Building contractors and farmers need to warm large, draughty, ventilated spaces such as half-finished halls, barns and machine sheds, where there is no fixed heating and often only one wall socket. They need a portable kerosene forced-air space heater: one person wheels it in, fills it, plugs it in, sets the temperature and leaves it to cycle for a shift. Combustion gas may leave with the warm air. The heater is sold in North America.

It crosses rough ground and drops off kerbs with a full tank. It stands in dust, damp and frost, and people brush against it. If the flame fails, fuel must stop without anyone present. After it switches off, it must cool itself.

This is mid-priced trade equipment: cost matters, but a site mechanic must be able to open and repair it. The maker is a sheet-metal and tube shop building 1,500 a year. It can pay for one large press die; small tools are acceptable.

| Target | Limit |
|---|---|
| Heat released, gross | at least 85 kW |
| Full fire on one filling | at least 10 h |
| Supply | 120 V, earthed 15 A socket, at most 12 A |
| Length x width x height, cord aside | 1,650 x 950 x 1,050 mm |
| Empty mass | at most 105 kg |
| Lift at the handle, tank full | at most 500 N |
| Shock at the wheels, tank full | 3 times the static load |
| Openings through which a finger could reach the fan | at most 12 mm |
| Casing temperature above the room | at most 60 K |
| Fuel off after loss of flame | within 20 s |

The designer's answer:

**Fuel sets the size**

Kerosene gives about 37 MJ/L gross, so 85 kW needs 8.3 L/h. For some margin I take a stock nozzle of 2.5 US gal/h, or 9.5 L/h at 6.9 bar: 9.5 × 37 / 3.6 = 98 kW. Ten hours burn 95 L. With 2 L out of the suction's reach and some air for expansion, I need a little over 100 L.

Combustion gas may enter the room, so I need no heat exchanger or flue. Air, flame and mixing can lie in one horizontal tube: pump, motor, fan, burner, chamber, outlet.

Where does the tank go? A short, deep one, half the tube's length, would be about 300 mm deep. It would lift everything by 120 mm and leave no long edge to bolt handles to. I choose a flat tank under the whole tube, 1,434 × 494 mm and 180 mm deep. It holds about 121 L to the brim, and its flange becomes the chassis. The halves are the same drawn pan, so the one large die makes both; only the pierced holes differ. The sheet is 1.2 mm steel. At 2 mm the tank would gain about 14 kg and use up the whole mass allowance.

**Wheels, and what the hand lifts**

Wheels of 350 mm under the tank would raise it by at least 154 mm, and the handle's top from 913 to 1,067 mm, which is too high. They go beside the tank instead, for a width of 835 mm over the axle.

Two wheels and a fixed foot suit one person, and the foot's friction parks the heater. The axle's place is a compromise. The fuel, 97 kg at the brim, is centred at x = 735 from the outlet end; the 91 kg of hardware is centred near x = 811 by estimate. With the axle at 990 and the grip at 45, the lift is (951 × 255 + 893 × 179) / 945 = 426 N. An axle at 1,100 would ask for over 550 N. At 850, an empty heater would tip back under less than 100 N on the rear handle. I keep 990.

Both handles and the wheel frame are 25.4 × 2 mm S355 tube, bent to one radius of 50 mm and zinc-plated. The handles lie on the flange and the frame under it. Six long bolts clamp all three layers and four short ones hold the rear handle alone.

With the handle lifted, each wheel carries 709 N. The frame bears on the flange until 84 mm before the axle, so its bending stress is 709 × 84 / 798 = 75 MPa, or 224 MPa at three times the load. The 15.9 mm axle has 87 mm from frame to wheel centre: 156 MPa, and about 470 MPa in the shock. That is close to the yield of cold-drawn C45.

**One motor for air and fuel**

Separate motors would let the pump spray fuel while the fan stands still. One bought 250 W motor at 1,725 rpm drives the fan at its front and the gear pump at its rear, so if it stops, both stop. The pump's regulator spills surplus fuel back to the tank. When the thermostat opens, the fuel valve shuts, and a bought fan switch keeps the motor running until the chamber is cool.

The fan is one sheet of 5052 aluminium with four pitched blades, 376 mm across in a 398 mm bore. That leaves 11 mm at the tips, too little for a 6.35 mm fuel tube to pass safely. The pressure line therefore drops behind the casing, runs forward under it and rises ahead of the fan. The wiring for the burner also goes round underneath, in one sheath, with the ignition lead on the other side.

**Keeping the casing cool and the flame inside**

The chamber is 300 mm across, of 1 mm 430 stainless, in a casing of 400 mm. A bare 49 mm air gap would let the casing see metal at an estimated 600 °C. I put a 0.6 mm stainless sleeve between them, with 25 mm of moving air inside it and 23 mm outside. If it runs at 200 °C as I estimate, it radiates (873/473)⁴, about twelve times, less than the chamber would.

Between its two rows of brackets the chamber grows 537 × 11×10⁻⁶ × 580 = 3.4 mm. The rear brackets are screwed fast; the front ones slide in casing slots with 4 mm of travel.

A 208 mm disc behind the outlet holds back the flame. The ring round it has 331 cm² clear of its legs and the outlet 353 cm², so neither throttles the gas much more than the other.

The burner head is one aluminium die casting: a cup on five slanted vanes that swirl air round the spray. It carries nozzle, spark plug and flame sensor, and comes off with five screws once its fuel line and wires are undone.

**Making it at 1,500 a year**

Casing halves, chamber and sleeve are laser-cut and rolled. Rear wall, outlet cone and burner orifice are spun, which needs only formers. Trays and brackets are laser-cut and braked. The small chamber brackets and air fins repeat often enough for progressive dies. Guards are punched on the turret press. Pump, valve, nozzle, controls, wheels and fittings are bought.

The casing is split at its middle, so a mechanic takes off the top after ten seam screws and two at the chamber. He raises it a little and draws it rearward from under the front handle.

**Order of assembly**

Weld neck, drain boss and shell support to the pans, seam weld the tank, test for leaks and paint. Fit the fuel pickup, then the lower casing with its wiring and pressure line. Lay in the finished chamber with its burner, then the tray with motor, pump, controls and fan. Draw the pressure and return lines up into their fittings. Add guard, upper casing, handles, frame, axle and wheels, and test fire.

**Check against the brief**

- Heat (≥ 85 kW): met, 98 kW gross, on the nozzle's rating.
- Running time (≥ 10 h): met. Filled to 114 L, it burns for 112 / 9.5 = 11.8 h.
- Supply (≤ 12 A): met when running, 850 W or about 10 A at a power factor of 0.7; the motor's brief starting current is to be tested.
- Size (≤ 1,650 × 950 × 1,050 mm): met, 1,494 × 835 × 913 mm.
- Empty mass (≤ 105 kg): met as drawn, 91 kg. The rear stop, stronger wheels and thicker axle must fit in the other 14 kg.
- Lift (≤ 500 N): met, 426 N with the tank brim-full.
- Shock (3 times the static load): to be tested. The frame has margin, at 224 MPa of S355's 355; the axle has almost none, and each wheel, rated at 150 kg, briefly sees 217 kg. Before release the heater needs wheels rated for at least 217 kg and a thicker axle.
- Finger guard (≤ 12 mm): met, with 10 mm square openings. Two corners of about 25 mm beside the pump's neck end on the motor's face, 27 mm in.
- Casing temperature (≤ 60 K above the room): to be tested.
- Flame loss (≤ 20 s): met on the control's 15 s rating.
- Cooling after switch-off: wired in, but it hangs on the fan switch's set points, below.
- Dust, damp and frost: not shown. The motor, thermostat and control need enclosures rated for them, and the heater a cold, wet starting test.
- Sale in North America: open until the heater is certified to UL 733 and CSA B140.8.
- Cost: still to be worked out from quotes.

Of the weak spots that follow, I accept only the last. The tank has no baffles, so when it is part-filled the fuel runs back, and the heater can tip back if the handle is lifted past about 17°. Before release it needs a rear stop that meets the ground before that angle, tried on a kerb too, where it may drag. The model doesn't have this stop yet, and it still has the wheels rated at 150 kg and the 15.9 mm axle. The spark stays on during the purge; the transformer's feed must move to the control's side of the fan switch. The fan switch and limit switch stand 15 mm off a rear wall that I estimate at 400 °C; a thermocouple at the first firing must confirm their set points. The cadmium sulphide flame sensor suits the bought control, but rules out sale in the EU.

design.py (build123d, millimetres) builds the pieces and their assembly, and ends with product, the parts list, where each made piece names the folder of its shop programs. Its other words: bodies: what moves as one, the first standing still; joins: how the copies of a body hold; joints: a tree, each at 0 in the pose drawn; holds_by: the pair that keeps a setting, or hand, or load; cables: drawn only; order: each copy with the way it comes from, and how far; show: about six seconds of the product at work; comes_out: pulls right out; carries: the load of its use; yearly: how many are made in a year; spec: the ratings, loads, sizes and flows of such a product. Part 1 of 3:

FILE: design.py
"""The outlet is at x = 0; fan and pump are at the rear."""
from math import atan2, cos, degrees, hypot, radians, sin, sqrt, tan

from build123d import *


THIN, THICK = 1.0, 1.5  # steel sheet, bent to an inside radius of one thickness
PILOT, CLEAR = 3.7, 5.5  # holes for No. 10 tapping screws
GROMMET_D, STUD_HOLE = 20, 4.5  # holes for cable bushings and M4 earth studs
RUBBER_HOLE, RUBBER_BORE = 10, 6  # rubber grommets that grip the fuel line and the ignition lead
STAR_T, STUD_STAR_T, RING_T = 0.6, 0.5, 0.8  # toothed washers and ring terminals

# Tank: two drawn pans
TANK_X, FLANGE_Z, PAN_T = 735, 286, 1.2
TANK_L, TANK_W, PAN_H, TANK_CORNER = 1434, 494, 90, 50
PAN_DRAFT, PAN_EDGE, PAN_ROOT = 4, 28, 6
FLANGE_L, FLANGE_W, FLANGE_CORNER = 1494, 584, 75
TANK_TOP = FLANGE_Z + PAN_H
GROOVE_END, GROOVE_W, GROOVE_H, GROOVE_SLOPE = 425, 84, 3.5, 30  # a shallow gutter under the shell, open to the front
FILLER_X, FILLER_Y, FILLER_TILT = 558, -185, 30
NECK_D, NECK_BORE, NECK_L = 42, 34, 46
NECK_THREAD, NECK_THREAD_L, NECK_PITCH, NECK_RELIEF, NECK_ROOT, NECK_CHAMFER = 42, 15, 4, 7, 36.8, 2  # M42 x 4
FILLER_HOLE = Pos(FILLER_X - TANK_X, FILLER_Y + PAN_T / 2 * tan(radians(FILLER_TILT)), PAN_H)
FILLER_SLOT = 40  # the length of the hole that the slanted bore makes
GASKET_D, GASKET_BORE, GASKET_T, GASKET_SQUEEZE = 43, 30, 3, 0.35
DRAIN_X, DRAIN_D, DRAIN_SPIGOT, DRAIN_HOLE, DRAIN_H = 1330, 38, 30, 30.2, 14
DRAIN_THREAD, DRAIN_PITCH = 20.955, 1.814  # Rp 1/2
BUSHING_HOLE, BUSHING_D, BUSHING_H, BUSHING_L, BUSHING_SQUEEZE = 26, 34, 4, 8, 0.7

# Handles, wheel frame and wheels
TUBE_D, TUBE_WALL, TUBE_BEND, TUBE_Y = 25.4, 2, 50, 275
HANDLE_Z, FRAME_Z = FLANGE_Z + PAN_T + TUBE_D / 2, FLANGE_Z - PAN_T - TUBE_D / 2
SPLIT_X, BOLT_HOLE = 750, 7
LONG_BOLT_X, SHORT_BOLT_X = (350, 643, 848), (1060, 1180)
FRONT_BOLT_X, REAR_BOLT_X = LONG_BOLT_X[:2], LONG_BOLT_X[2:] + SHORT_BOLT_X
WHEEL_D, WHEEL_W, WHEEL_Y, HUB_W = 350, 80, 362, 84
AXLE_X, AXLE_D, AXLE_HOLE = 990, 15.9, 16.2  # 5/8 inch cold-drawn bar
WASHER_T, PIN_HOLE, END_PLAY = 3, 4, 0.7
PIN_Y = WHEEL_Y + HUB_W / 2 + WASHER_T + END_PLAY + PIN_HOLE / 2
AXLE_L = 2 * (PIN_Y + 8)
SPACER_D, SPACER_WALL = 22, 2.5
SPACER_L = WHEEL_Y - HUB_W / 2 - WASHER_T - TUBE_Y - TUBE_WALL
FLAT_L, FLAT_W, FLAT_BLEND, EYE_END = 44, 38.8, 30, 22  # the frame's pressed ends
KNEE = Vector(935, 0, FRAME_Z)
LEG = (Vector(AXLE_X, 0, WHEEL_D / 2) - KNEE).normalized()
LEG_END = Vector(AXLE_X, 0, WHEEL_D / 2) + LEG * EYE_END
FRONT_HANDLE = [(SPLIT_X - 1, HANDLE_Z), (267, HANDLE_Z), (45, 900)]  # side views: x, z
REAR_HANDLE = [(SPLIT_X + 1, HANDLE_Z), (1254, HANDLE_Z), (1460, 653)]
FRAME = [(LEG_END.X, LEG_END.Z), (KNEE.X, FRAME_Z), (274, FRAME_Z), (95, TUBE_D / 2)]

# Shell; angles run round its axis from the top
AXIS_Z, SHELL_R, SHELL_L, HOOD_L, HOOD_Z = 625, 200, 1352, 1455, 90
BORE_R = SHELL_R - THIN
SEAM_Y, SEAM_SCREW_Y, SEAM_LIP, SEAM_NIP, CLIP_T = 221, 212, 8, 20, 0.6
SEAM_X = [36 + 320 * k for k in range(5)]
RAIL_X, RAIL_Y, RAIL_ANGLE, RAIL_LIP = 440, 154, 126, 12
RAIL_SCREW_X = (470, 903, 1336)
HARNESS_X, STAT_CORD_X, HARNESS_ANGLE, LEAD_ANGLE = (1200, 915), 1232, 148, 205  # harness and ignition lead pass under the fan, one each side

# Combustion chamber
CHAMBER_R, CHAMBER_X, WALL_X, COLLAR = 150, 196, 850, 16
OUTLET_X, OUTLET_R, OUTLET_D, SPIN_R = 130, 120, 212, 3
BAFFLE_X, BAFFLE_R, BAFFLE_LEG, BAFFLE_TAB = 232, 104, 20, 18
WEEP_X, WEEP_D, SEAM_ANGLE = 300, 6, 60  # a drain for unburnt fuel, and the rolled tubes' welds
SLEEVE_R, SLEEVE_T, SLEEVE_X = 176, 0.6, 30
BRACKET_X, BRACKET_ANGLES = (250, 787), (0, 120, 240)
BRACKET_W, BRACKET_L, BRACKET_NECK, BRACKET_FOOT, FOOT_ANGLE = 26, 56, 32, 8, 8
SLEEVE_SLOT, GROWTH = (BRACKET_NECK + 0.3, BRACKET_W + 1.2), 4  # the hot chamber grows forward in slots
WINDOW, WINDOW_ANGLE = (32, 20), 6  # in the heat deflector over each foot, for the spot welder's electrode
SLIDE_D, SLIDE_SLOT, SLIDE_BORE, SLIDE_HEAD, SLIDE_T, SLIDE_PLAY = 8, 8.5, 5.3, 16, 1.5, 0.3  # the bushes in those slots of the shell
BRACKET_TOP = sqrt(BORE_R**2 - (BRACKET_W / 2 - 1.5 * THICK) ** 2)
SLIDE_L = round(SHELL_R - BRACKET_TOP + SLIDE_PLAY, 1)
WALL_HOLE, AIR_HOLE, AIR_R, AIR_ANGLE, VANES = 133, 20, 116, 28, 5
FIN_L, FIN_H, FIN_FOOT, FIN_ANGLE, FIN_SCREWS = 44, 50, 22, 36, 24
SWITCH_R, LIMIT_ANGLE, SWITCH_SCREWS, SMALL_PILOT, SMALL_CLEAR = 116, 216, 36, 2.8, 4  # No. 6 screws
SWITCH_LIFT, SWITCH_SPACER_D = 15, 6  # spacers hold the fan switch and the limit switch off the hot rear wall, in the fan's air

# Burner head
ORIFICE_D, ORIFICE_R, ORIFICE_DEPTH, ORIFICE_RIM = 84, 48, 14, 66
ORIFICE_BOSS, ORIFICE_INSET, HEAD_SCREW, HEAD_PITCH, HEAD_TAP = 10, 24, 4, 0.7, 8.5
CUP_R, CUP_H, CUP_T, CUP_SKIRT, DRAFT = 52, 26, 4, 8, 2
POST_R, POST_D, VANE_L, VANE_T, VANE_SWIRL = 78, 14, 42, 4.4, -35
PLUG_Y, PLUG_BOSS, PLUG_BOSS_H, PLUG_THREAD, PLUG_PITCH = 32, 23, 8, 14, 1.25  # M14 x 1.25 spark plug
SIGHT_Y, SIGHT_D, CELL_D, CELL_H, CELL_SCREWS = -34, 12, 14, 40, 30
ADAPTER_AF, ADAPTER_HEX, ADAPTER_D, ADAPTER_HOLE, ADAPTER_NOSE, ADAPTER_BORE = 22, 25, 19.9, 20, 16, 8.8
RIB_L, RIB_W, RIB_H, RIB_GAP, BURNER_STUD = 20, 5, 6, 0.2, (32, 0)
NOZZLE_THREAD, NOZZLE_PITCH, NOZZLE_DEPTH, NOZZLE_BORE = 14.29, 1.058, 11, 13.25  # 9/16-24 UNEF
PORT_D, PORT_PITCH, PORT_L = 9.728, 0.907, 7
CUP_TOP = CUP_H + CUP_T
VALVE_L, ELBOW_OUT, FITTING_L, SOCKET = 30, 12, 26, 12

# Motor support, fan and guard
TRAY_X, TRAY_L, TRAY_H, TRAY_ANGLE, TRAY_EAR, TRAY_SCREWS = 1207, 222, 32, 110, 9, 150
MOTOR_D, MOTOR_L, MOTOR_H, MOTOR_BOLTS, SHAFT_D = 143, 186, 76.2, (69.9, 108), 12.7  # NEMA 48 frame
SHAFT_FLAT, BASE_T = 5.5, 3
PUMP_NECK, PUMP_HUB, HUB_X, HUB_END, HUB_SLIT = 54, 44.45, 1326, 1350, 4  # the motor's slit socket for the pump's 1 3/4 inch hub
COVER_Y, COVER_W, COVER_H, COVER_LEG, COVER_SCREW = -126, 88, 47, 32, (26, 23)
CORD_Y, CORD_Z, CORD_D, CORD_HOLE, CORD_FLATS = -122, 18, 8, 14, 12.6
FUSE_Y, FUSE_HOLE, FUSE_FLATS = -149, 12.7, 12
CONTROL_X, CONTROL_SCREWS, COIL_X, COIL_SCREWS = 40, 120, -75, 150
RESET_Y, RESET_D, RESET_END = -100, 14, 1334  # the control's button stands through the guard
EARTH_STUDS = [(62, -108), (-44, -112)]  # the cord's own, and that of motor, burner and thermostat
FAN_X, FAN_R, FAN_T, BLADES, BLADE_PITCH, BLADE_BEND = 1050, 188, 2, 4, 25, 4
FAN_DISC, ARM_FRONT, ARM_BACK, ARM_L, BLADE_ROOT = 68, 26, 6, 90, 42
FAN_FILLET = 4  # rounds the end of each blade's relief slot, and the corners at its arm's root
BLADE_LEAD, BLADE_TRAIL = (40, 84), (26, 62)  # half chords at the blade's heel and tip
FAN_HUB, FAN_BOSS, FAN_HUB_L, FAN_FLANGE, RIVET_R, RIVET_D, SET_D, SET_L = 50, 28, 24, 4, 19, 4.1, 6, 8
SHAFT_SLEEVE_D, SHAFT_SLEEVE_WALL, SHAFT_SLEEVE_L = 16, 1.5, 45
GUARD_X, RIM_W, RIM_ANGLE, RIM_SCREWS = 1325, 25, 109, (97, 105)
MESH, MESH_PITCH, MESH_T, MESH_GAP, MESH_FOOT = 10, 12.5, 2, 72, TRAY_H - MOTOR_H
MESH_R = BORE_R - THICK
APRON_R, APRON_SCREWS, NOTCH_Y, NOTCH_Z = 196, 140, (-172, -82), -70  # the guard under the motor support, notched round the wiring cover
CLAMP_X, CLAMP_W, CLAMP_T, CLAMP_EAR, CLAMP_GAP = 1339, 20, 2, 16, 4
STAT_X, STAT_Z, STAT_L, STAT_LEG, STAT_SLOPE, STAT_SCREWS = 1070, 440, 130, 30, 54, 114

# Fuel lines: 1/4 inch tube
LINE_D, LINE_WALL, LINE_BEND, LINE_GAP, LINE_GRIP = 6.35, 0.8, 20, 12, 5.7
PORT_X, PUMP_W, FILTER_Y, FILTER_D = 1378, 80, 110, 60
RISER_X = WALL_X + CUP_TOP + ADAPTER_HEX + 5 + VALVE_L + ELBOW_OUT
LINE_TOP, LINE_LOW, PICKUP_Z = AXIS_Z - FITTING_L + SOCKET, TANK_TOP + 18, FLANGE_Z - PAN_H + 11
PRESSURE_Y, SUCTION_Y = -PUMP_W / 2 - ELBOW_OUT, FILTER_Y + FILTER_D / 2 + ELBOW_OUT
LINE_CLIP_Z, LINE_CLIP_R, LINE_CLIP_T, LINE_CLIP_HOLE, TAB_W = 445, LINE_D / 2 + 2.3, 1.6, 11.5, 24  # a P-clip on a tab of the shell support
PRESSURE_LINE = [(PORT_X, PRESSURE_Y, LINE_TOP), (PORT_X, PRESSURE_Y, LINE_LOW), (RISER_X, 0, LINE_LOW), (RISER_X, 0, LINE_TOP)]
SUCTION_LINE = [(PORT_X, SUCTION_Y, LINE_TOP), (PORT_X, SUCTION_Y, 460), (PORT_X, LINE_GAP / 2, 430), (PORT_X, LINE_GAP / 2, PICKUP_Z)]
RETURN_LINE = [(PORT_X, -LINE_GAP / 2, LINE_TOP - PUMP_W / 2), (PORT_X, -LINE_GAP / 2, PICKUP_Z + 60)]

SIDES = (-1, 1)
FLIP = Rot(180, 0, 0)
UP = (Align.CENTER, Align.CENTER, Align.MIN)
DOWN = (Align.CENTER, Align.CENTER, Align.MAX)


def radial(x, angle, r):
    """A place round the shell's axis, with z pointing outward."""
    return Rot(angle, 0, 0) * Pos(x, 0, r)


def ring(count, r, start=0):
    return [Rot(0, 0, start + 360 / count * k) * Pos(r, 0, 0) for k in range(count)]


def bolt_places(xs):
    return [Pos(x, s * TUBE_Y, 0) for s in SIDES for x in xs]


def tangent(angle, r, along):
    """The point (y, z) on the tangent to a circle at that angle, so far along toward the top."""
    a = radians(angle)
    return r * sin(a) - along * cos(a), r * cos(a) + along * sin(a)


def both_sides(half):
    return [(-y, z) for y, z in half[::-1]] + half


def section(points, t, r=None):
    """A sheet's section, from the corners of its middle line."""
    with BuildSketch() as sketch:
        with BuildLine():
            FilletPolyline(*points, radius=(r or t) + t / 2)
        trace(line_width=t)
    return sketch.sketch


def turned(*points):
    """A round body from its (r, z) outline."""
    with BuildPart() as body:
        with BuildSketch(Plane.XZ):
            Polygon(*points, align=None)
        revolve(axis=Axis.Z)
    return body.part


def hexagon(across, low, high):
    with BuildPart() as body:
        with BuildSketch(Plane.XY.offset(low)):
            RegularPolygon(across / 2, 6, major_radius=False)
        extrude(amount=high - low)
    return body.part


def sleeve(outside, bore, length):
    with BuildPart() as body:
        Cylinder(outside / 2, length, align=UP)
        Hole(bore / 2)
    return body.part


def pipe(points, d, wall, bend):
    with BuildPart() as body:
        with BuildLine() as path:
            FilletPolyline(*points, radius=bend)
        with BuildSketch(Plane(path.line @ 0, z_dir=path.line % 0)):
            Circle(d / 2)
            Circle(d / 2 - wall, mode=Mode.SUBTRACT)
        sweep(path=path.line)
    return body.part


def hoop(side):
    """The corners of a U-shaped tube, from its side view."""
    return [(x, -TUBE_Y, z) for x, z in side] + [(x, TUBE_Y, z) for x, z in side[::-1]]


# Places that two pieces share
AXIS = Pos(0, 0, AXIS_Z)
TANK = Pos(TANK_X, 0, FLANGE_Z)
FLANGE_HOLES = bolt_places([x - TANK_X for x in LONG_BOLT_X + SHORT_BOLT_X])
FILLER = Pos(FILLER_X, FILLER_Y, TANK_TOP) * Rot(FILLER_TILT, 0, 0)
BURNER = AXIS * Pos(WALL_X, 0, 0) * Rot(0, 90, 0)
TRAY = AXIS * Pos(TRAY_X, 0, -MOTOR_H)
COVER = TRAY * Pos(0, COVER_Y, COVER_H)
FAN = AXIS * Pos(FAN_X, 0, 0) * Rot(0, -90, 0)
STAT = Pos(STAT_X, -RAIL_Y - THICK / 2, STAT_Z)
STAT_SEAT = Rot(45, 0, 0) * Pos(0, -STAT_SLOPE / 2 - 3, THICK / 2)
SEAM_HOLES = [Pos(x, s * SEAM_SCREW_Y, 0) * Rot(0, 0, 90 - 90 * s) for s in SIDES for x in SEAM_X]
RAIL_HOLES = [radial(x, s * RAIL_ANGLE, SHELL_R) for s in SIDES for x in RAIL_SCREW_X]
SLIDING, FIXED = ([radial(x, a, SHELL_R) for a in BRACKET_ANGLES] for x in BRACKET_X)  # the chamber's front and rear brackets
BRACKET_HOLES = [p for pair in zip(SLIDING, FIXED) for p in pair]
WEEP = radial(WEEP_X, 180, SHELL_R)
TRAY_HOLES = [radial(TRAY_X + e * TRAY_SCREWS / 2, s * TRAY_ANGLE, SHELL_R) for s in SIDES for e in SIDES]
RIM_HOLES = [radial(GUARD_X + RIM_W / 2, s * a, SHELL_R) for s in SIDES for a in RIM_SCREWS]
SHELL_GRIPS = [radial(x, HARNESS_ANGLE, SHELL_R) for x in (*HARNESS_X, STAT_CORD_X)]
SHELL_GROMMETS = [*[radial(x, LEAD_ANGLE, SHELL_R) for x in HARNESS_X], radial(RISER_X, 180, SHELL_R)]
RAIL_GROMMET = Pos(STAT_CORD_X, -RAIL_Y, STAT_Z - 30) * Rot(90, 0, 0)
TRAY_GROMMETS = [Pos(x - TRAY_X, COVER_Y + 20, 0) for x in (HARNESS_X[0], STAT_CORD_X)]
LINE_CLIP = Location(Plane((PORT_X - LINE_CLIP_R, PRESSURE_Y, LINE_CLIP_Z), x_dir=(0, -1, 0), z_dir=(1, 0, 0)))
TAB_HOLE = LINE_CLIP * Pos(LINE_CLIP_HOLE, 0, 0)
COVER_GROMMET = Pos(0, COVER_W / 2, -COVER_H / 2) * Rot(-90, 0, 0)
COVER_HOLES = [Pos(s * (TRAY_L / 2 + THICK), COVER_SCREW[0], -COVER_SCREW[1]) * Rot(0, 90 * s, 0) for s in SIDES]
CORD_ENTRY, FUSE_ENTRY = (Pos(TRAY_L / 2, y, CORD_Z) * Rot(0, 90, 0) for y in (CORD_Y, FUSE_Y))
APRON = AXIS * Pos(TRAY_X + TRAY_L / 2, 0, 0) * Plane.YZ.location
APRON_HOLES = [Pos(s * APRON_SCREWS / 2, CORD_Z - MOTOR_H, 0) for s in SIDES]
MOTOR_HOLES = GridLocations(*MOTOR_BOLTS, 2, 2).local_locations
COIL_HOLES = [Pos(COIL_X, s * COIL_SCREWS / 2, 0) for s in SIDES]
CONTROL_HOLES = [Pos(CONTROL_X + s * CONTROL_SCREWS / 2, 0, 0) for s in SIDES]
STAT_RAIL_HOLES = [Pos(s * 30, -THICK / 2, STAT_LEG - 10) * Rot(90, 0, 0) for s in SIDES]
STAT_HOLES = [Pos(s * STAT_SCREWS / 2, 0, 0) for s in SIDES]
POSTS, FINS = ring(VANES, POST_R, AIR_ANGLE), ring(VANES, AIR_R, FIN_ANGLE)
FIN_HOLES = [Pos(s * FIN_SCREWS / 2, FIN_FOOT - 9, 0) for s in SIDES]
VANE_LINES = [p * Rot(0, 0, VANE_SWIRL) for p in POSTS]
ORIFICE_HOLES = [p * Pos(-ORIFICE_INSET, 0, 0) for p in VANE_LINES]
SWITCH_SEATS = [Rot(0, 0, a) * Pos(SWITCH_R, 0, 0) for a in (0, LIMIT_ANGLE)]
SWITCH_HOLES = [p * Pos(s * SWITCH_SCREWS / 2, 0, 0) for p in SWITCH_SEATS for s in SIDES]
CELL_HOLES = [Pos(s * CELL_SCREWS / 2, SIGHT_Y, 0) for s in SIDES]
CLAMP_HOLE = Pos(0, 0, -PUMP_NECK / 2 - CLAMP_EAR + 6) * Rot(90, 0, 0)
SET_HOLE = Pos(0, 0, 15) * Rot(0, 90, 0)
RIVETS = ring(BLADES, RIVET_R, 45)


# Tank

def pan_form(inset):
    """The outside of a pan on its flange, or the inside if inset by the sheet's thickness."""
    side = inset / cos(radians(PAN_DRAFT)) - inset * tan(radians(PAN_DRAFT))
    lip = inset * tan(radians(GROOVE_SLOPE / 2))
    with BuildPart() as form:
        with BuildSketch(Plane.XY.offset(PAN_T - inset)):
            RectangleRounded(TANK_L - 2 * side, TANK_W - 2 * side, TANK_CORNER - side)
        extrude(amount=PAN_H - PAN_T, taper=PAN_DRAFT)
        fillet(form.edges().group_by(Axis.Z)[-1], PAN_EDGE - inset)
        with BuildSketch(Plane.XY.offset(PAN_H - inset)):
            with Locations((GROOVE_END - TANK_X - TANK_L / 2, 0)):
                SlotOverall(TANK_L + 2 * lip, GROOVE_W + 2 * lip)
        extrude(amount=-GROOVE_H, taper=90 - GROOVE_SLOPE, mode=Mode.SUBTRACT)
        with Locations((0, 0, PAN_T - inset)):
            Box(FLANGE_L + 300, FLANGE_W + 300, 40, align=DOWN)
        fillet(form.faces().filter_by(Plane.XY).sort_by(Axis.Z)[1].inner_wires()[0].edges(), PAN_ROOT + inset)
    return form.part


def pan():
    with BuildPart() as part:
        with BuildSketch():
            RectangleRounded(FLANGE_L, FLANGE_W, FLANGE_CORNER)
        extrude(amount=PAN_H + 1)
        add(pan_form(0), mode=Mode.INTERSECT)
        add(pan_form(PAN_T), mode=Mode.SUBTRACT)
        with Locations(*FLANGE_HOLES):
            Cylinder(BOLT_HOLE / 2, 10, mode=Mode.SUBTRACT)
    return part.part


def make_tank_top():
    with BuildPart() as part:
        add(pan())
        with BuildSketch(Plane(FILLER_HOLE)):
            SlotOverall(FILLER_SLOT, NECK_BORE, rotation=90)
        extrude(amount=5, both=True, mode=Mode.SUBTRACT)
        with Locations((PORT_X - TANK_X, 0, PAN_H)):
            Cylinder(BUSHING_HOLE / 2, 10, mode=Mode.SUBTRACT)
    return part.part


def make_tank_bottom():
    with BuildPart() as part:
        add(pan())
        with Locations((DRAIN_X - TANK_X, 0, PAN_H)):
            Cylinder(DRAIN_HOLE / 2, 10, mode=Mode.SUBTRACT)
    return part.part


def make_filler_neck():
    shoulder, root = NECK_L - NECK_THREAD_L - NECK_RELIEF, NECK_ROOT / 2
    with BuildPart() as part:
        with BuildSketch(Plane.XZ):
            Polygon((NECK_BORE / 2, -NECK_D), (NECK_D / 2, -NECK_D), (NECK_D / 2, shoulder), (root, shoulder),
                    (root, shoulder + NECK_RELIEF), (NECK_THREAD / 2, shoulder + NECK_RELIEF), (NECK_THREAD / 2, NECK_L - NECK_CHAMFER),
                    (NECK_THREAD / 2 - NECK_CHAMFER, NECK_L), (NECK_BORE / 2, NECK_L), align=None)
        revolve(axis=Axis.Z)
        split(bisect_by=Plane(Rot(-FILLER_TILT, 0, 0)))  # mitred to the tank's top
    return part.part


def make_cap_gasket():
    return sleeve(GASKET_D, GASKET_BORE, GASKET_T)


def make_drain_boss():
    with BuildPart() as part:
        Cylinder(DRAIN_D / 2, DRAIN_H, align=UP)
        Cylinder(DRAIN_SPIGOT / 2, PAN_T, align=DOWN)
        chamfer(part.edges().sort_by(Axis.Z)[-1], 1)
        Hole(DRAIN_THREAD / 2)
    return part.part


def make_tank_bushing():
    r = BUSHING_HOLE / 2 + BUSHING_SQUEEZE
    with BuildPart() as part:
        with BuildSketch(Plane.XZ):  # a headed stopper, squeezed into the tank's hole; it swells again under the sheet
            Polygon((0, BUSHING_H), (BUSHING_D / 2 - 0.5, BUSHING_H), (BUSHING_D / 2, 0), (r, 0), (r, -BUSHING_L / 2),
                    (r - 1.7, -BUSHING_L), (0, -BUSHING_L), align=None)
        revolve(axis=Axis.Z)
        with GridLocations(1, LINE_GAP, 1, 2):
            Hole(LINE_GRIP / 2)
    return part.part

def make_shell_support():
    """A channel on the tank; the lips of its two rails lie against the shell, and a tab at its rear takes the fuel line's clip."""
    r, y = SHELL_R + THICK / 2, RAIL_Y - THICK / 2
    knee = (r * sin(radians(RAIL_ANGLE)) - y) / cos(radians(RAIL_ANGLE))
    floor, tab = TANK_TOP - AXIS_Z + THICK / 2, PORT_X - LINE_CLIP_R - THICK / 2
    half = [(y, floor), tangent(RAIL_ANGLE, r, knee), tangent(RAIL_ANGLE, r, RAIL_LIP)]
    with BuildPart() as part:
        with BuildSketch(Plane.YZ.offset(RAIL_X)):
            add(section(both_sides(half), THICK))
        extrude(amount=SHELL_L - RAIL_X)
        with BuildSketch(Plane.XZ.offset(LINE_D - PRESSURE_Y - 1.5)):
            add(section([(SHELL_L, floor), (tab, floor), (tab, LINE_CLIP_Z - AXIS_Z + 10)], THICK))
        extrude(amount=TAB_W)
        with Locations(*RAIL_HOLES, AXIS.inverse() * TAB_HOLE, *[AXIS.inverse() * STAT * p for p in STAT_RAIL_HOLES]):
            Cylinder(PILOT / 2, 10, mode=Mode.SUBTRACT)
        with Locations(AXIS.inverse() * RAIL_GROMMET):
            Cylinder(GROMMET_D / 2, 10, mode=Mode.SUBTRACT)
    return part.part


# Handles and running gear

def bolted_hoop(side, z, xs):
    with BuildPart() as part:
        add(pipe(hoop(side), TUBE_D, TUBE_WALL, TUBE_BEND))
        with Locations((0, 0, z)), Locations(*bolt_places(xs)):
            Cylinder(BOLT_HOLE / 2, TUBE_D + 2, mode=Mode.SUBTRACT)
    return part.part


def make_front_handle():
    return bolted_hoop(FRONT_HANDLE, HANDLE_Z, FRONT_BOLT_X)


def make_rear_handle():
    return bolted_hoop(REAR_HANDLE, HANDLE_Z, REAR_BOLT_X)


def make_wheel_frame():
    round_end = LEG_END - LEG * (FLAT_L + FLAT_BLEND)
    with BuildPart() as eye:  # a tube end pressed shut, with the axle's hole
        with BuildSketch():
            Circle(TUBE_D / 2)
        with BuildSketch(Plane.XY.offset(FLAT_BLEND)):
            SlotOverall(FLAT_W, 2 * TUBE_WALL)
        loft()
        with BuildSketch():
            Circle(TUBE_D / 2 - TUBE_WALL)
        with BuildSketch(Plane.XY.offset(FLAT_BLEND)):
            SlotOverall(FLAT_W - 2 * TUBE_WALL, 0.1)
        loft(mode=Mode.SUBTRACT)
        with BuildSketch(Plane.XY.offset(FLAT_BLEND)):
            SlotOverall(FLAT_W, 2 * TUBE_WALL)
        extrude(amount=FLAT_L)
        with Locations(Pos(0, 0, FLAT_BLEND + FLAT_L - EYE_END) * Rot(90, 0, 0)):
            Hole(AXLE_HOLE / 2)
    with BuildPart() as part:
        add(bolted_hoop([(round_end.X, round_end.Z), *FRAME[1:]], FRAME_Z, LONG_BOLT_X))
        with Locations(*[Pos(round_end + (0, s * TUBE_Y, 0)) * Rot(0, degrees(atan2(LEG.X, LEG.Z)), 0) for s in SIDES]):
            add(eye.part)
    return part.part


def make_axle():
    with BuildPart() as part:
        Cylinder(AXLE_D / 2, AXLE_L, rotation=(90, 0, 0))
        chamfer(part.edges().filter_by(GeomType.CIRCLE), 1)
        with GridLocations(1, 2 * PIN_Y, 1, 2):
            Hole(PIN_HOLE / 2)
    return part.part


def make_wheel_spacer():
    return sleeve(SPACER_D, SPACER_D - 2 * SPACER_WALL, SPACER_L)


# Shell

def shell_section(edge, side):
    """A half circle above (side 1) or below the seam, with its flanges running out to the points of edge."""
    r, z, start = SHELL_R - THIN / 2, (CLIP_T + THIN) / 2, 88.5
    root = tangent(start, r, (z - r * cos(radians(start))) / sin(radians(start)))
    with BuildSketch() as sketch:
        with BuildLine():
            half = [(y, side * h) for y, h in (tangent(start, r, 0), root, *[(y, z - drop) for y, drop in edge])]
            FilletPolyline(*half, radius=1.5 * THIN)
            mirror(about=Plane.YZ)
            ThreePointArc(half[0], (0, side * r), (-half[0][0], half[0][1]))
        trace(line_width=THIN)
    return sketch.sketch


def flange_corners():
    """What is nipped off both ends of the flanges."""
    with BuildPart() as nips:
        with BuildSketch():
            for end, way in ((0, 1), (SHELL_L, -1)):
                Polygon(*[(end + way * x, y) for x, y in ((0, SHELL_R + 3), (SEAM_NIP, SEAM_Y - 1), (SEAM_NIP, SEAM_Y + 5), (0, SEAM_Y + 5))][::way], align=None)
            mirror(about=Plane.XZ)
        extrude(amount=SEAM_LIP, both=True)
    return nips.part


def growth_slot():
    with BuildPart() as slot:
        with BuildSketch():
            SlotCenterPoint((-GROWTH / 2, 0), (0, 0), SLIDE_SLOT)
        extrude(amount=3, both=True)
    return slot.part


def flatted_hole(d, flats):
    """What is cut out for a snap-in part that must not turn."""
    with BuildPart() as hole:
        with BuildSketch():
            Circle(d / 2)
            Rectangle(d, flats, mode=Mode.INTERSECT)
        extrude(amount=3, both=True)
    return hole.part


def make_upper_shell():
    with BuildPart() as part:
        with BuildSketch(Plane.YZ):
            add(shell_section([(SEAM_Y + 2.5, 0), (SEAM_Y + 2.5, SEAM_LIP)], 1))
        extrude(amount=HOOD_L)
        with BuildSketch(Plane.XZ):  # the hood over the pump
            Polygon((SHELL_L, -20), (HOOD_L, -20), (HOOD_L, HOOD_Z), (SHELL_L, 6), align=None)
        extrude(amount=2 * SHELL_R, both=True, mode=Mode.SUBTRACT)
        add(flange_corners(), mode=Mode.SUBTRACT)
        with Locations(*SEAM_HOLES, FIXED[0]):
            Cylinder(CLEAR / 2, 6, mode=Mode.SUBTRACT)
        with Locations(SLIDING[0]):
            add(growth_slot(), mode=Mode.SUBTRACT)
    return part.part


def make_lower_shell():
    with BuildPart() as part:
        with BuildSketch(Plane.YZ):
            add(shell_section([(SEAM_Y, 0)], -1))
        extrude(amount=SHELL_L)
        add(flange_corners(), mode=Mode.SUBTRACT)
        with Locations(*SEAM_HOLES, *FIXED[1:], *RAIL_HOLES, *TRAY_HOLES, *RIM_HOLES):
            Cylinder(CLEAR / 2, 6, mode=Mode.SUBTRACT)
        with Locations(*SLIDING[1:]):
            add(growth_slot(), mode=Mode.SUBTRACT)
        for d, places in ((RUBBER_HOLE, SHELL_GROMMETS), (WEEP_D, [WEEP])):
            with Locations(*places):
                Cylinder(d / 2, 6, mode=Mode.SUBTRACT)
        with Locations(*SHELL_GRIPS):
            add(flatted_hole(CORD_HOLE, CORD_FLATS), mode=Mode.SUBTRACT)
    return part.part


def make_slide_bush():
    """The screw clamps it to a front bracket; its head leaves the shell free to slide."""
    with BuildPart() as part:
        Cylinder(SLIDE_HEAD / 2, SLIDE_T, align=DOWN)
        Cylinder(SLIDE_D / 2, SLIDE_T + SLIDE_L, align=DOWN)
        Hole(SLIDE_BORE / 2)
    return part.part


# Combustion chamber. The spun pieces' lines are the middle of the sheet: r, z

CONE_LINE = [(OUTLET_D / 2, 0), (OUTLET_R, 0), (CHAMBER_R + THIN / 2, CHAMBER_X - OUTLET_X - 4), (CHAMBER_R + THIN / 2, CHAMBER_X - OUTLET_X + COLLAR)]
WALL_LINE = [(WALL_HOLE / 2, -THICK / 2), (CHAMBER_R - THIN - THICK / 2, -THICK / 2), (CHAMBER_R - THIN - THICK / 2, COLLAR)]
ORIFICE_LINE = [(ORIFICE_D / 2, -ORIFICE_DEPTH), (ORIFICE_R, -ORIFICE_DEPTH), (ORIFICE_R + 4, -THIN / 2), (ORIFICE_RIM, -THIN / 2)]


def spun(line, t=THIN):
    with BuildPart() as part:
        with BuildSketch(Plane.XZ):
            add(section(line, t, SPIN_R))
        revolve(axis=Axis.Z)
    return part.part


def make_chamber():
    with BuildPart() as part:
        with BuildSketch(Plane.YZ.offset(CHAMBER_X)):
            Circle(CHAMBER_R)
            Circle(CHAMBER_R - THIN, mode=Mode.SUBTRACT)
        extrude(amount=WALL_X + COLLAR - CHAMBER_X)
        with Locations(WEEP):
            Cylinder(WEEP_D / 2, SHELL_R, mode=Mode.SUBTRACT)
    return part.part


def make_outlet_cone():
    return spun(CONE_LINE)


def make_flame_baffle():
    r = sqrt((CHAMBER_R - THIN) ** 2 - (BAFFLE_LEG / 2) ** 2) - THICK / 2
    with BuildPart() as leg:
        with BuildSketch(Plane.XZ):
            add(section([(BAFFLE_R / 2, THICK / 2), (r, THICK / 2), (r, BAFFLE_TAB)], THICK))
        extrude(amount=BAFFLE_LEG / 2, both=True)
    with BuildPart() as part:
        Cylinder(BAFFLE_R, THICK, align=UP)
        with PolarLocations(0, 3):
            add(leg.part)
    return part.part


WALL_HOLES = [(PILOT, POSTS + [fin * p for fin in FINS for p in FIN_HOLES]), (SMALL_PILOT, SWITCH_HOLES), (AIR_HOLE, ring(VANES, AIR_R, AIR_ANGLE))]


def make_rear_wall():
    with BuildPart() as part:
        add(spun(WALL_LINE, THICK))
        for d, places in WALL_HOLES:
            with Locations(*places):
                Hole(d / 2)
    return part.part


def make_chamber_bracket():
    """A hat on the chamber: its shoulders carry the heat deflector, and its top takes a screw of the shell."""
    y, r = (BRACKET_W - THICK) / 2, CHAMBER_R + THICK / 2
    top = BRACKET_TOP - THICK / 2
    heel = (r * sin(radians(FOOT_ANGLE)) - y) / cos(radians(FOOT_ANGLE))
    shoulder = sqrt((SLEEVE_R - SLEEVE_T) ** 2 - (BRACKET_W / 2) ** 2)
    with BuildPart() as part:
        with BuildSketch(Plane.YZ):
            add(section(both_sides([(y, top), tangent(FOOT_ANGLE, r, heel), tangent(FOOT_ANGLE, r, -BRACKET_FOOT)]), THICK))
        extrude(amount=BRACKET_L / 2, both=True)
        with Locations(*[(s * (BRACKET_L + BRACKET_NECK) / 2, 0, shoulder) for s in SIDES]):
            Box(BRACKET_L, 2 * BRACKET_W, 40, align=UP, mode=Mode.SUBTRACT)
        Hole(PILOT / 2, 2 * SHELL_R)
    return part.part


def sleeve_cuts():
    """The heat deflector's openings, as (place, outline). The front slots locate it; the rear ones let the chamber grow."""
    slots = [(p * Pos(more / 2, 0, 0), Rectangle(SLEEVE_SLOT[0] + more, SLEEVE_SLOT[1])) for places, more in ((SLIDING, 0), (FIXED, GROWTH)) for p in places]
    windows = [(Rot(s * WINDOW_ANGLE, 0, 0) * p, SlotOverall(*WINDOW, rotation=90)) for p in BRACKET_HOLES for s in SIDES]
    return [*slots, *windows, (WEEP, Circle(WEEP_D / 2))]


def make_heat_deflector():
    cuts = sleeve_cuts()
    with BuildPart() as part:
        with BuildSketch(Plane.YZ.offset(SLEEVE_X)):
            Circle(SLEEVE_R)
            Circle(SLEEVE_R - SLEEVE_T, mode=Mode.SUBTRACT)
        extrude(amount=WALL_X - SLEEVE_X)
        for place, outline in cuts:
            extrude(place * outline, amount=CHAMBER_R - SHELL_R, mode=Mode.SUBTRACT)
    return part.part


def make_air_deflector():
    """A fin that turns the fan's swirl into the air hole beside it."""
    with BuildPart() as part:
        with BuildSketch(Plane.YZ):
            add(section([(FIN_FOOT, THIN / 2), (0, THIN / 2), (0, FIN_H)], THIN))
        extrude(amount=FIN_L / 2, both=True)
        with Locations(*FIN_HOLES):
            Hole(CLEAR / 2)
    return part.part


# Burner head

def make_burner_orifice():
    """Screwed to the vanes, it comes out with the burner head; its rim centres the head in the rear wall."""
    with BuildPart() as part:
        add(spun(ORIFICE_LINE))
        with Locations(*ORIFICE_HOLES):
            Hole(STUD_HOLE / 2)
    return part.part


def inside_corners(solid):
    def hollow(edge):
        normals = [f.normal_at(edge @ 0.5) for f in solid.faces() if edge in f.edges()]
        return normals[0].dot(normals[-1]) < 0.99 and solid.is_inside(edge @ 0.5 + (normals[0] - normals[-1]) * 0.05)
    return solid.edges().filter_by(hollow)


def burner_cores():
    """The tapered holes that are cast in: through the posts, and for the spark plug."""
    with BuildPart() as pins:
        with Locations(*POSTS):
            Cone(CLEAR / 2 + CUP_TOP * tan(radians(DRAFT)), CLEAR / 2, CUP_TOP, align=UP)
        with Locations((0, PLUG_Y, CUP_H)):
            Cone(6, 5.3, CUP_T + PLUG_BOSS_H, align=UP)
    return pins.part


def burner_casting():
    """A shallow cup on five slanted vanes, each with a boss for the orifice and ending in a screw post; the die parts under the cup's floor."""
    parting = Plane.XY.offset(CUP_H)
    vanes = [p * Pos(-VANE_L / 2, 0, 0) for p in VANE_LINES]
    with BuildPart() as part:
        with BuildSketch(parting) as floor:
            Circle(CUP_R)
            with Locations(*vanes):
                SlotCenterToCenter(VANE_L, POST_D + 3)
            fillet(floor.vertices().filter_by(lambda v: abs(hypot(v.X, v.Y) - CUP_R) < 0.01), 3)
        extrude(amount=CUP_T, taper=DRAFT)
        with BuildSketch(parting):
            with Locations(*vanes):
                SlotCenterToCenter(VANE_L, VANE_T)
        extrude(amount=-CUP_H, taper=DRAFT)
        for d, places in ((POST_D, POSTS), (ORIFICE_BOSS, ORIFICE_HOLES)):
            with Locations(*places):
                Cone(d / 2 - CUP_H * tan(radians(DRAFT)), d / 2, CUP_H, align=UP)
        add(turned((CUP_R - 1.5, CUP_H), (CUP_R - 5.5, CUP_H), (CUP_R - 5, CUP_H - CUP_SKIRT), (CUP_R - 2, CUP_H - CUP_SKIRT)))
        with BuildSketch(Plane.XY.offset(CUP_TOP)):
            with Locations((0, PLUG_Y)):
                Circle(PLUG_BOSS / 2)
        extrude(amount=PLUG_BOSS_H, taper=DRAFT)
        fillet(inside_corners(part.solid()), 1)
        with BuildSketch(Plane.XY.offset(CUP_TOP)):  # two ribs that keep the adapter from turning
            with GridLocations(1, ADAPTER_AF + RIB_W + 2 * RIB_GAP, 1, 2):
                SlotOverall(RIB_L, RIB_W)
        extrude(amount=RIB_H, taper=DRAFT)
        fillet(inside_corners(part.solid()).filter_by(lambda e: abs(e.center().Z - CUP_TOP) < 0.01), RIB_GAP)
        add(burner_cores(), mode=Mode.SUBTRACT)
    return part.part


BODY_HOLES = [(ADAPTER_HOLE, [Pos(0, 0, 0)]), (SIGHT_D, [Pos(0, SIGHT_Y, 0)]), (STUD_HOLE, [Pos(*BURNER_STUD, 0)])]


def make_burner_body():
    with BuildPart() as part:
        add(burner_casting())
        for d, places in (*BODY_HOLES, (PLUG_THREAD, [Pos(0, PLUG_Y, 0)]), (HEAD_SCREW, CELL_HOLES)):
            with Locations((0, 0, CUP_H)), Locations(*places):
                Cylinder(d / 2, CUP_T + PLUG_BOSS_H, align=UP, mode=Mode.SUBTRACT)
        with Locations(*ORIFICE_HOLES):
            Cylinder(HEAD_SCREW / 2, HEAD_TAP, align=UP, mode=Mode.SUBTRACT)
            Cylinder((HEAD_SCREW - HEAD_PITCH) / 2, HEAD_TAP + 3 * HEAD_PITCH, align=UP, mode=Mode.SUBTRACT)
    return part.part


def make_nozzle_adapter():
    with BuildPart() as part:
        add(hexagon(ADAPTER_AF, 0, ADAPTER_HEX))
        Cylinder(ADAPTER_D / 2, ADAPTER_NOSE, align=DOWN)
        chamfer(part.edges().sort_by(Axis.Z)[0], 0.5)
        Hole(ADAPTER_BORE / 2)
        with Locations((0, 0, ADAPTER_HEX)):
            Hole(PORT_D / 2, PORT_L + 3)
        with Locations((0, 0, -ADAPTER_NOSE)):
            Cylinder(NOZZLE_THREAD / 2, NOZZLE_DEPTH, align=UP, mode=Mode.SUBTRACT)
            Cylinder(NOZZLE_BORE / 2, NOZZLE_DEPTH + 4, align=UP, mode=Mode.SUBTRACT)
    return part.part


def make_photocell_bracket():
    back, front = SIGHT_Y - 16, SIGHT_Y + 11
    with BuildPart() as part:
        with BuildSketch(Plane.YZ):
            add(section([(front, THIN / 2), (back, THIN / 2), (back, CELL_H - THIN / 2), (front, CELL_H - THIN / 2)], THIN))
        extrude(amount=CELL_SCREWS / 2 + 6, both=True)
        with Locations(*[(s * (CELL_D / 2 + 14), SIGHT_Y, 10) for s in SIDES]):  # room for the screwdriver
            Box(20, 60, CELL_H, align=UP, mode=Mode.SUBTRACT)
        with Locations((0, SIGHT_Y, 0)):
            Hole(CELL_D / 2)
        with Locations(*CELL_HOLES):
            Hole(STUD_HOLE / 2)
    return part.part


# Motor support, fan and guard

def make_motor_support():
    r = sqrt(BORE_R**2 - TRAY_EAR**2) - THICK / 2
    heel = (-MOTOR_H - THICK / 2 - r * cos(radians(TRAY_ANGLE))) / sin(radians(TRAY_ANGLE))
    ear = [(y, z + MOTOR_H) for y, z in (tangent(TRAY_ANGLE, r, heel), tangent(TRAY_ANGLE, r, TRAY_EAR))]
    x = (TRAY_L - THICK) / 2
    with BuildPart() as part:
        with BuildSketch(Plane.YZ):
            add(section(both_sides(ear), THICK))
        extrude(amount=x - 6, both=True)
        with BuildSketch(Plane.XZ):
            add(section(both_sides([(x, -THICK / 2), (x, TRAY_H)]), THICK))
        extrude(amount=ear[0][0] - 6, both=True)
        with Locations(*[TRAY.inverse() * AXIS * p for p in TRAY_HOLES], *[TRAY.inverse() * COVER * p for p in COVER_HOLES],
                       *[TRAY.inverse() * APRON * p for p in APRON_HOLES], *COIL_HOLES):
            Cylinder(PILOT / 2, 10, mode=Mode.SUBTRACT)
        for d, places in ((9, MOTOR_HOLES), (GROMMET_D, TRAY_GROMMETS), (STUD_HOLE, EARTH_STUDS)):
            with Locations(*places):
                Hole(d / 2)
        for place, d, flats in ((CORD_ENTRY, CORD_HOLE, CORD_FLATS), (FUSE_ENTRY, FUSE_HOLE, FUSE_FLATS)):
            with Locations(place):
                add(flatted_hole(d, flats), mode=Mode.SUBTRACT)
    return part.part

def make_wiring_cover():
    """A box that is shut all round: its long walls stand on the motor support, and its ends lap over that one's flanges."""
    x, y = (TRAY_L + THICK) / 2, (COVER_W - THICK) / 2
    with BuildPart() as part:
        with BuildSketch(Plane.XZ):
            add(section(both_sides([(x, -THICK / 2), (x, -COVER_LEG)]), THICK))
        extrude(amount=y - 3, both=True)
        with BuildSketch(Plane.YZ):
            add(section(both_sides([(y, -THICK / 2), (y, -COVER_H)]), THICK))
        extrude(amount=x - 4, both=True)
        with BuildSketch(*[Plane(COVER.inverse() * TRAY * p) for p in (CORD_ENTRY, FUSE_ENTRY)]):  # notches for the cord and the fuse
            SlotCenterPoint((10, 0), (0, 0), 20)
        extrude(amount=THICK, mode=Mode.SUBTRACT)
        for d, places in ((CLEAR, COVER_HOLES), (PILOT, CONTROL_HOLES), (GROMMET_D, [COVER_GROMMET, Pos(CONTROL_X, 0, 0)])):
            with Locations(*places):
                Cylinder(d / 2, 10, mode=Mode.SUBTRACT)
    return part.part


def make_pump_clamp():
    """A band that squeezes the motor's slit socket onto the pump's hub."""
    r, y, start = (PUMP_NECK + CLAMP_T) / 2, (CLAMP_GAP + CLAMP_T) / 2, 155
    heel = tangent(start, r, (r * sin(radians(start)) - y) / cos(radians(start)))
    with BuildPart() as part:
        with BuildSketch(Plane.YZ):
            with BuildLine():
                FilletPolyline(tangent(start, r, 0), heel, (y, -r - CLAMP_EAR), radius=1.5 * CLAMP_T)
                mirror(about=Plane.YZ)
                ThreePointArc(tangent(start, r, 0), (0, r), tangent(-start, r, 0))
            trace(line_width=CLAMP_T)
        extrude(amount=CLAMP_W / 2, both=True)
        with Locations(CLAMP_HOLE):
            Cylinder(CLEAR / 2, 20, mode=Mode.SUBTRACT)
    return part.part


def make_fan():
    """One sheet. Each blade is bent off the edge of a short arm and spreads to both sides of the bend, so that it pulls in the disc's plane."""
    lead, heel = 6, ARM_L + 2 * FAN_FILLET
    relief = lead - FAN_FILLET

    def tip(chord):
        return sqrt(FAN_R**2 - (ARM_BACK + lead + chord * cos(radians(BLADE_PITCH))) ** 2), chord

    with BuildPart() as blade:
        with BuildSketch() as arm:
            with Locations((0, ARM_BACK)):
                Rectangle(ARM_L, ARM_FRONT + ARM_BACK, align=(Align.MIN, Align.MAX))
            fillet(arm.vertices().group_by(Axis.X)[-1].sort_by(Axis.Y)[0], ARM_FRONT)
        extrude(amount=FAN_T)
        hinge = Pos(0, ARM_BACK + lead, FAN_T / 2) * Rot(BLADE_PITCH, 0, 0)
        with BuildSketch(Plane.YZ.offset(BLADE_ROOT)):
            end = (hinge * Pos(0, lead, 0)).position
            add(section([(0, FAN_T / 2), (ARM_BACK + lead, FAN_T / 2), (end.Y, end.Z)], FAN_T, BLADE_BEND))
        extrude(amount=ARM_L - BLADE_ROOT)
        with BuildSketch(Plane(hinge)) as paddle:
            with BuildLine():
                Polyline(tip(BLADE_TRAIL[1]), (BLADE_ROOT, BLADE_TRAIL[0]), (BLADE_ROOT, relief), (ARM_L, relief))
                ThreePointArc((ARM_L, relief), (ARM_L + FAN_FILLET, lead), (heel, relief))
                Polyline((heel, relief), (heel, -BLADE_LEAD[0]), tip(-BLADE_LEAD[1]))
                ThreePointArc(tip(-BLADE_LEAD[1]), tip(0), tip(BLADE_TRAIL[1]))
            make_face()
            fillet(paddle.vertices().filter_by(lambda v: v.X > ARM_L and abs(v.Y) > 2 * lead), 16)
        extrude(amount=FAN_T / 2, both=True)
    with BuildPart() as part:
        Cylinder(FAN_DISC / 2, FAN_T, align=UP)
        with PolarLocations(0, BLADES):
            add(blade.part)
        fillet(inside_corners(part.solid()).filter_by(Axis.Z), FAN_FILLET)
        Hole(SHAFT_D / 2 + 0.15)
        with Locations(*RIVETS):
            Hole(RIVET_D / 2)
    return part.part


def make_fan_hub():
    with BuildPart() as part:
        Cylinder(FAN_HUB / 2, FAN_FLANGE, align=UP)
        Cylinder(FAN_BOSS / 2, FAN_HUB_L, align=UP)
        chamfer(part.edges().sort_by(Axis.Z)[-1], 1)
        Hole(SHAFT_D / 2)
        with Locations(*RIVETS):
            Hole(RIVET_D / 2)
        with Locations(SET_HOLE):
            Cylinder(SET_D / 2, FAN_BOSS, align=UP, mode=Mode.SUBTRACT)
    return part.part


def make_shaft_sleeve():
    return sleeve(SHAFT_SLEEVE_D, SHAFT_SLEEVE_D - 2 * SHAFT_SLEEVE_WALL, SHAFT_SLEEVE_L)


def mesh_rows(r, rows, gap=0):
    """The middles of a guard's square openings, row by row, on one side of its centre line and clear of the gap round the pump."""
    web = MESH / 2 + 2.5
    grid = [[(MESH_PITCH * (i + 0.5), MESH_PITCH * (k + 0.5)) for i in range(16)] for k in rows]
    grid = [[(x, y) for x, y in row if hypot(x + web, abs(y) + web) < r and hypot(max(x - web, 0), max(y - web, 0)) >= gap / 2] for row in grid]
    return [row for row in grid if row]


MESH_ROWS, APRON_ROWS = mesh_rows(MESH_R, range(-3, 16), MESH_GAP), mesh_rows(APRON_R, range(-16, -6))


def perforated(outline, rows):
    openings = [Pos(s * x, y) * Wire.make_rect(MESH, MESH) for s in SIDES for row in rows for x, y in row]
    return extrude(Face(outline, openings), amount=MESH_T, dir=(0, 0, 1), clean=False, mode=Mode.PRIVATE)


def make_guard_mesh():
    with BuildPart() as part:
        with BuildSketch(mode=Mode.PRIVATE) as horseshoe:
            Circle(MESH_R)
            with Locations((0, MESH_FOOT)):
                Rectangle(2 * SHELL_R, SHELL_R, align=(Align.CENTER, Align.MAX), mode=Mode.SUBTRACT)
            SlotCenterPoint((0, -MESH_GAP), (0, 0), MESH_GAP, mode=Mode.SUBTRACT)
        add(perforated(horseshoe.wire(), MESH_ROWS))
        with Locations((RESET_Y, 0, 0)):  # four openings in one, round the reset button
            Box(MESH_PITCH + MESH, MESH_PITCH + MESH, MESH_T, align=UP, mode=Mode.SUBTRACT)
    return part.part


def make_lower_guard():
    with BuildPart() as part:
        with BuildSketch(mode=Mode.PRIVATE) as segment:
            Circle(APRON_R)
            with Locations((0, MESH_FOOT)):
                Rectangle(2 * SHELL_R, 2 * SHELL_R, align=(Align.CENTER, Align.MIN), mode=Mode.SUBTRACT)
            with Locations((NOTCH_Y[0], NOTCH_Z)):
                Rectangle(NOTCH_Y[1] - NOTCH_Y[0], SHELL_R, align=Align.MIN, mode=Mode.SUBTRACT)
        add(perforated(segment.wire(), APRON_ROWS))
        with Locations(*APRON_HOLES):
            Hole(CLEAR / 2)
    return part.part


def make_guard_rim():
    r = BORE_R - THICK / 2
    with BuildPart() as part:
        with BuildSketch(Plane.YZ.offset(GUARD_X)):
            with BuildLine():
                CenterArc((0, 0), r, 90 - RIM_ANGLE, 2 * RIM_ANGLE)
            trace(line_width=THICK)
        extrude(amount=RIM_W)
        with Locations(*RIM_HOLES):
            Cylinder(PILOT / 2, 10, mode=Mode.SUBTRACT)
    return part.part


def make_thermostat_bracket():
    reach = STAT_SLOPE * sqrt(0.5)
    with BuildPart() as part:
        with BuildSketch(Plane.YZ):
            add(section([(0, STAT_LEG), (0, 0), (-reach, -reach)], THICK))
        extrude(amount=STAT_L / 2, both=True)
        for d, places in ((CLEAR, STAT_RAIL_HOLES), (PILOT, [STAT_SEAT * p for p in STAT_HOLES])):
            with Locations(*places):
                Cylinder(d / 2, 10, mode=Mode.SUBTRACT)
    return part.part


# Fuel lines

def make_pressure_line():
    return pipe(PRESSURE_LINE, LINE_D, LINE_WALL, LINE_BEND)


def make_suction_line():
    return pipe(SUCTION_LINE, LINE_D, LINE_WALL, LINE_BEND)


def make_return_line():
    return sleeve(LINE_D, LINE_D - 2 * LINE_WALL, RETURN_LINE[0][2] - RETURN_LINE[1][2])


# Bought units, to their catalogue sizes

def make_wheel():
    r, w = WHEEL_D / 2, WHEEL_W / 2
    with BuildPart() as part:
        with BuildSketch(Plane.XZ):
            with Locations((r - 32, 0)):  # tyre
                RectangleRounded(64, WHEEL_W, 28)
            Polygon((AXLE_HOLE / 2, 0), (AXLE_HOLE / 2, HUB_W / 2), (16, HUB_W / 2), (16, 26), (42, 24), (50, 12), (76, 12), (84, 5),
                    (102, 5), (112, w - 10), (r - 50, w - 10), (r - 50, 0), align=None)  # hub and pressed disc
            mirror(about=Plane.XZ)
        revolve(axis=Axis.Z)
    return part.part


def make_fuel_cap():
    """Its origin is on the neck's mouth."""
    seat = GASKET_T - GASKET_SQUEEZE
    with BuildPart() as part:
        add(turned((0, seat), (NECK_THREAD / 2 + 1, seat), (NECK_THREAD / 2 + 1, -1), (NECK_THREAD / 2, -1), (NECK_THREAD / 2, -NECK_THREAD_L),
                   (28, -NECK_THREAD_L), (28, 3), (25, 6), (0, 7)))
        with Locations((0, 0, -NECK_THREAD_L)), PolarLocations(27, 6):  # finger lobes
            Cylinder(4.5, 12, align=UP)
        with BuildSketch(Plane.XY.offset(4)):  # grip
            SlotOverall(50, 8)
        extrude(amount=9, taper=8)
        with Locations((0, 10, 0)):  # vent
            Hole(0.8)
    return part.part


def make_drain_plug():
    with BuildPart() as part:
        Cylinder(DRAIN_THREAD / 2, 10, align=DOWN)
        add(hexagon(10, -5, 0), mode=Mode.SUBTRACT)
    return part.part


def make_pickup_screen():
    with BuildPart() as part:
        add(turned((0, -7), (10, -7), (10, 0), (5, 2), (5, 20), (LINE_D / 2, 20), (LINE_D / 2, 0), (9, -1), (9, -6), (0, -6)))
        with Locations((0, 0, -4)), PolarLocations(0, 2, angular_range=180):  # its gauze is drawn as open windows
            Box(24, 10, 4, mode=Mode.SUBTRACT)
    return part.part


def make_motor():
    """Along z, with its cradle toward +x and the pump's socket toward +z."""
    r, z, socket = MOTOR_D / 2, MOTOR_L / 2, HUB_END - TRAY_X
    with BuildPart() as part:
        add(turned((6.4, -z - 11), (30, -z - 11), (30, -z), (r - 14, -z), (r, 16 - z), (r, z - 16), (r - 14, z), (30, z), (30, z + 11),
                   (PUMP_NECK / 2, z + 11), (PUMP_NECK / 2, socket), (PUMP_HUB / 2, socket), (PUMP_HUB / 2, z + 11), (6.4, z + 11)))
        with Locations((0, 0, socket)), PolarLocations(0, 2, angular_range=180):
            Box(2 * PUMP_NECK, HUB_SLIT, socket - z - 16, align=DOWN, mode=Mode.SUBTRACT)
        with Locations((MOTOR_H - BASE_T / 2, 0, 0)):
            Box(BASE_T, 136, MOTOR_L + 18)
            with Locations(Rot(0, 90, 0)), GridLocations(*MOTOR_BOLTS, 2, 2):
                Cylinder(4.4, BASE_T, mode=Mode.SUBTRACT)
        with Locations(*[(MOTOR_H - 30, 0, s * (z + 7.5)) for s in SIDES]):
            Box(60, 64, BASE_T)
        with Locations((44, -54, 0)):  # terminal box
            Box(24, 20, 36)
    return part.part


def make_motor_shaft():
    nose, shoulder = FAN_X - TRAY_X - FAN_HUB_L - 4, FAN_X - TRAY_X + SHAFT_SLEEVE_L
    r, hub = SHAFT_D / 2 - 0.01, MOTOR_L / 2 + 11.2
    with BuildPart() as part:
        add(turned((0, nose), (r, nose), (r, shoulder), (8, shoulder), (8, -hub), (r, -hub), (r, hub), (8, hub), (8, hub + 6), (0, hub + 6)))
        with Locations((-SHAFT_FLAT - 5, 0, nose)):
            Box(10, 20, FAN_HUB_L, align=UP, mode=Mode.SUBTRACT)
        with Locations((0, 0, hub + 6)):  # the tang that drives the pump
            Box(4, 10, 8, align=UP)
    return part.part


def make_pump():
    """Its origin lies between the ports: inlet +y, pressure -y, return +x. Gears and regulator are left out."""
    nose, face = HUB_X - PORT_X, HUB_END - PORT_X
    with BuildPart() as part:
        add(turned((8.2, nose), (PUMP_HUB / 2, nose), (PUMP_HUB / 2, face), (PUMP_NECK / 2, face), (PUMP_NECK / 2, -24), (8.2, -24)))
        with Locations((-(PUMP_HUB + PUMP_NECK) / 4 + 1, 0, face)):  # a key in one of the socket's slits takes the torque
            Box(5, HUB_SLIT - 0.1, 10, align=DOWN)
        with BuildSketch(Plane.XY.offset(-24)):
            RectangleRounded(PUMP_W, PUMP_W, 10)
        extrude(amount=42)
        add(turned((0, 18), (40, 18), (40, 36), (34, 42), (0, 42)))
        with Locations(*PUMP_PORTS):
            CounterBoreHole(2.5, PORT_D / 2, PORT_L + 2, PUMP_W / 2)
        with Locations((-PUMP_W / 2, 0, 0)):  # access plug of the pressure screw
            Cylinder(8, 12, rotation=(0, 90, 0))
    return part.part


def make_pump_shaft():
    end = TRAY_X + MOTOR_L / 2 + 18 - PORT_X
    with BuildPart() as part:
        add(turned((0, end), (8, end), (8, end + 12), (5.5, end + 12), (5.5, -24.2), (0, -24.2)))
        with Locations((0, 0, end)):  # the tang floats in this slot
            Box(4.5, 20, 8, align=UP, mode=Mode.SUBTRACT)
    return part.part


def make_filter():
    with BuildPart() as part:
        Box(30, FILTER_D, 36)
        with Locations(Rot(0, 90, 0)):
            add(turned((0, 12), (28, 12), (28, 22), (26, 22), (26, 100), (18, 108), (0, 108)))
        with Locations(*[Rot(90 * s, 0, 0) * Pos(0, 0, FILTER_D / 2) for s in SIDES]):
            CounterBoreHole(2.5, PORT_D / 2, PORT_L + 2, FILTER_D / 2)
    return part.part


def make_nipple(between=5):
    with BuildPart() as part:
        with Locations((0, 0, -PORT_L)):
            Cylinder(PORT_D / 2, between + 2 * PORT_L, align=UP)
        add(hexagon(12.7, 0, between))
        Hole(2.5)
    return part.part
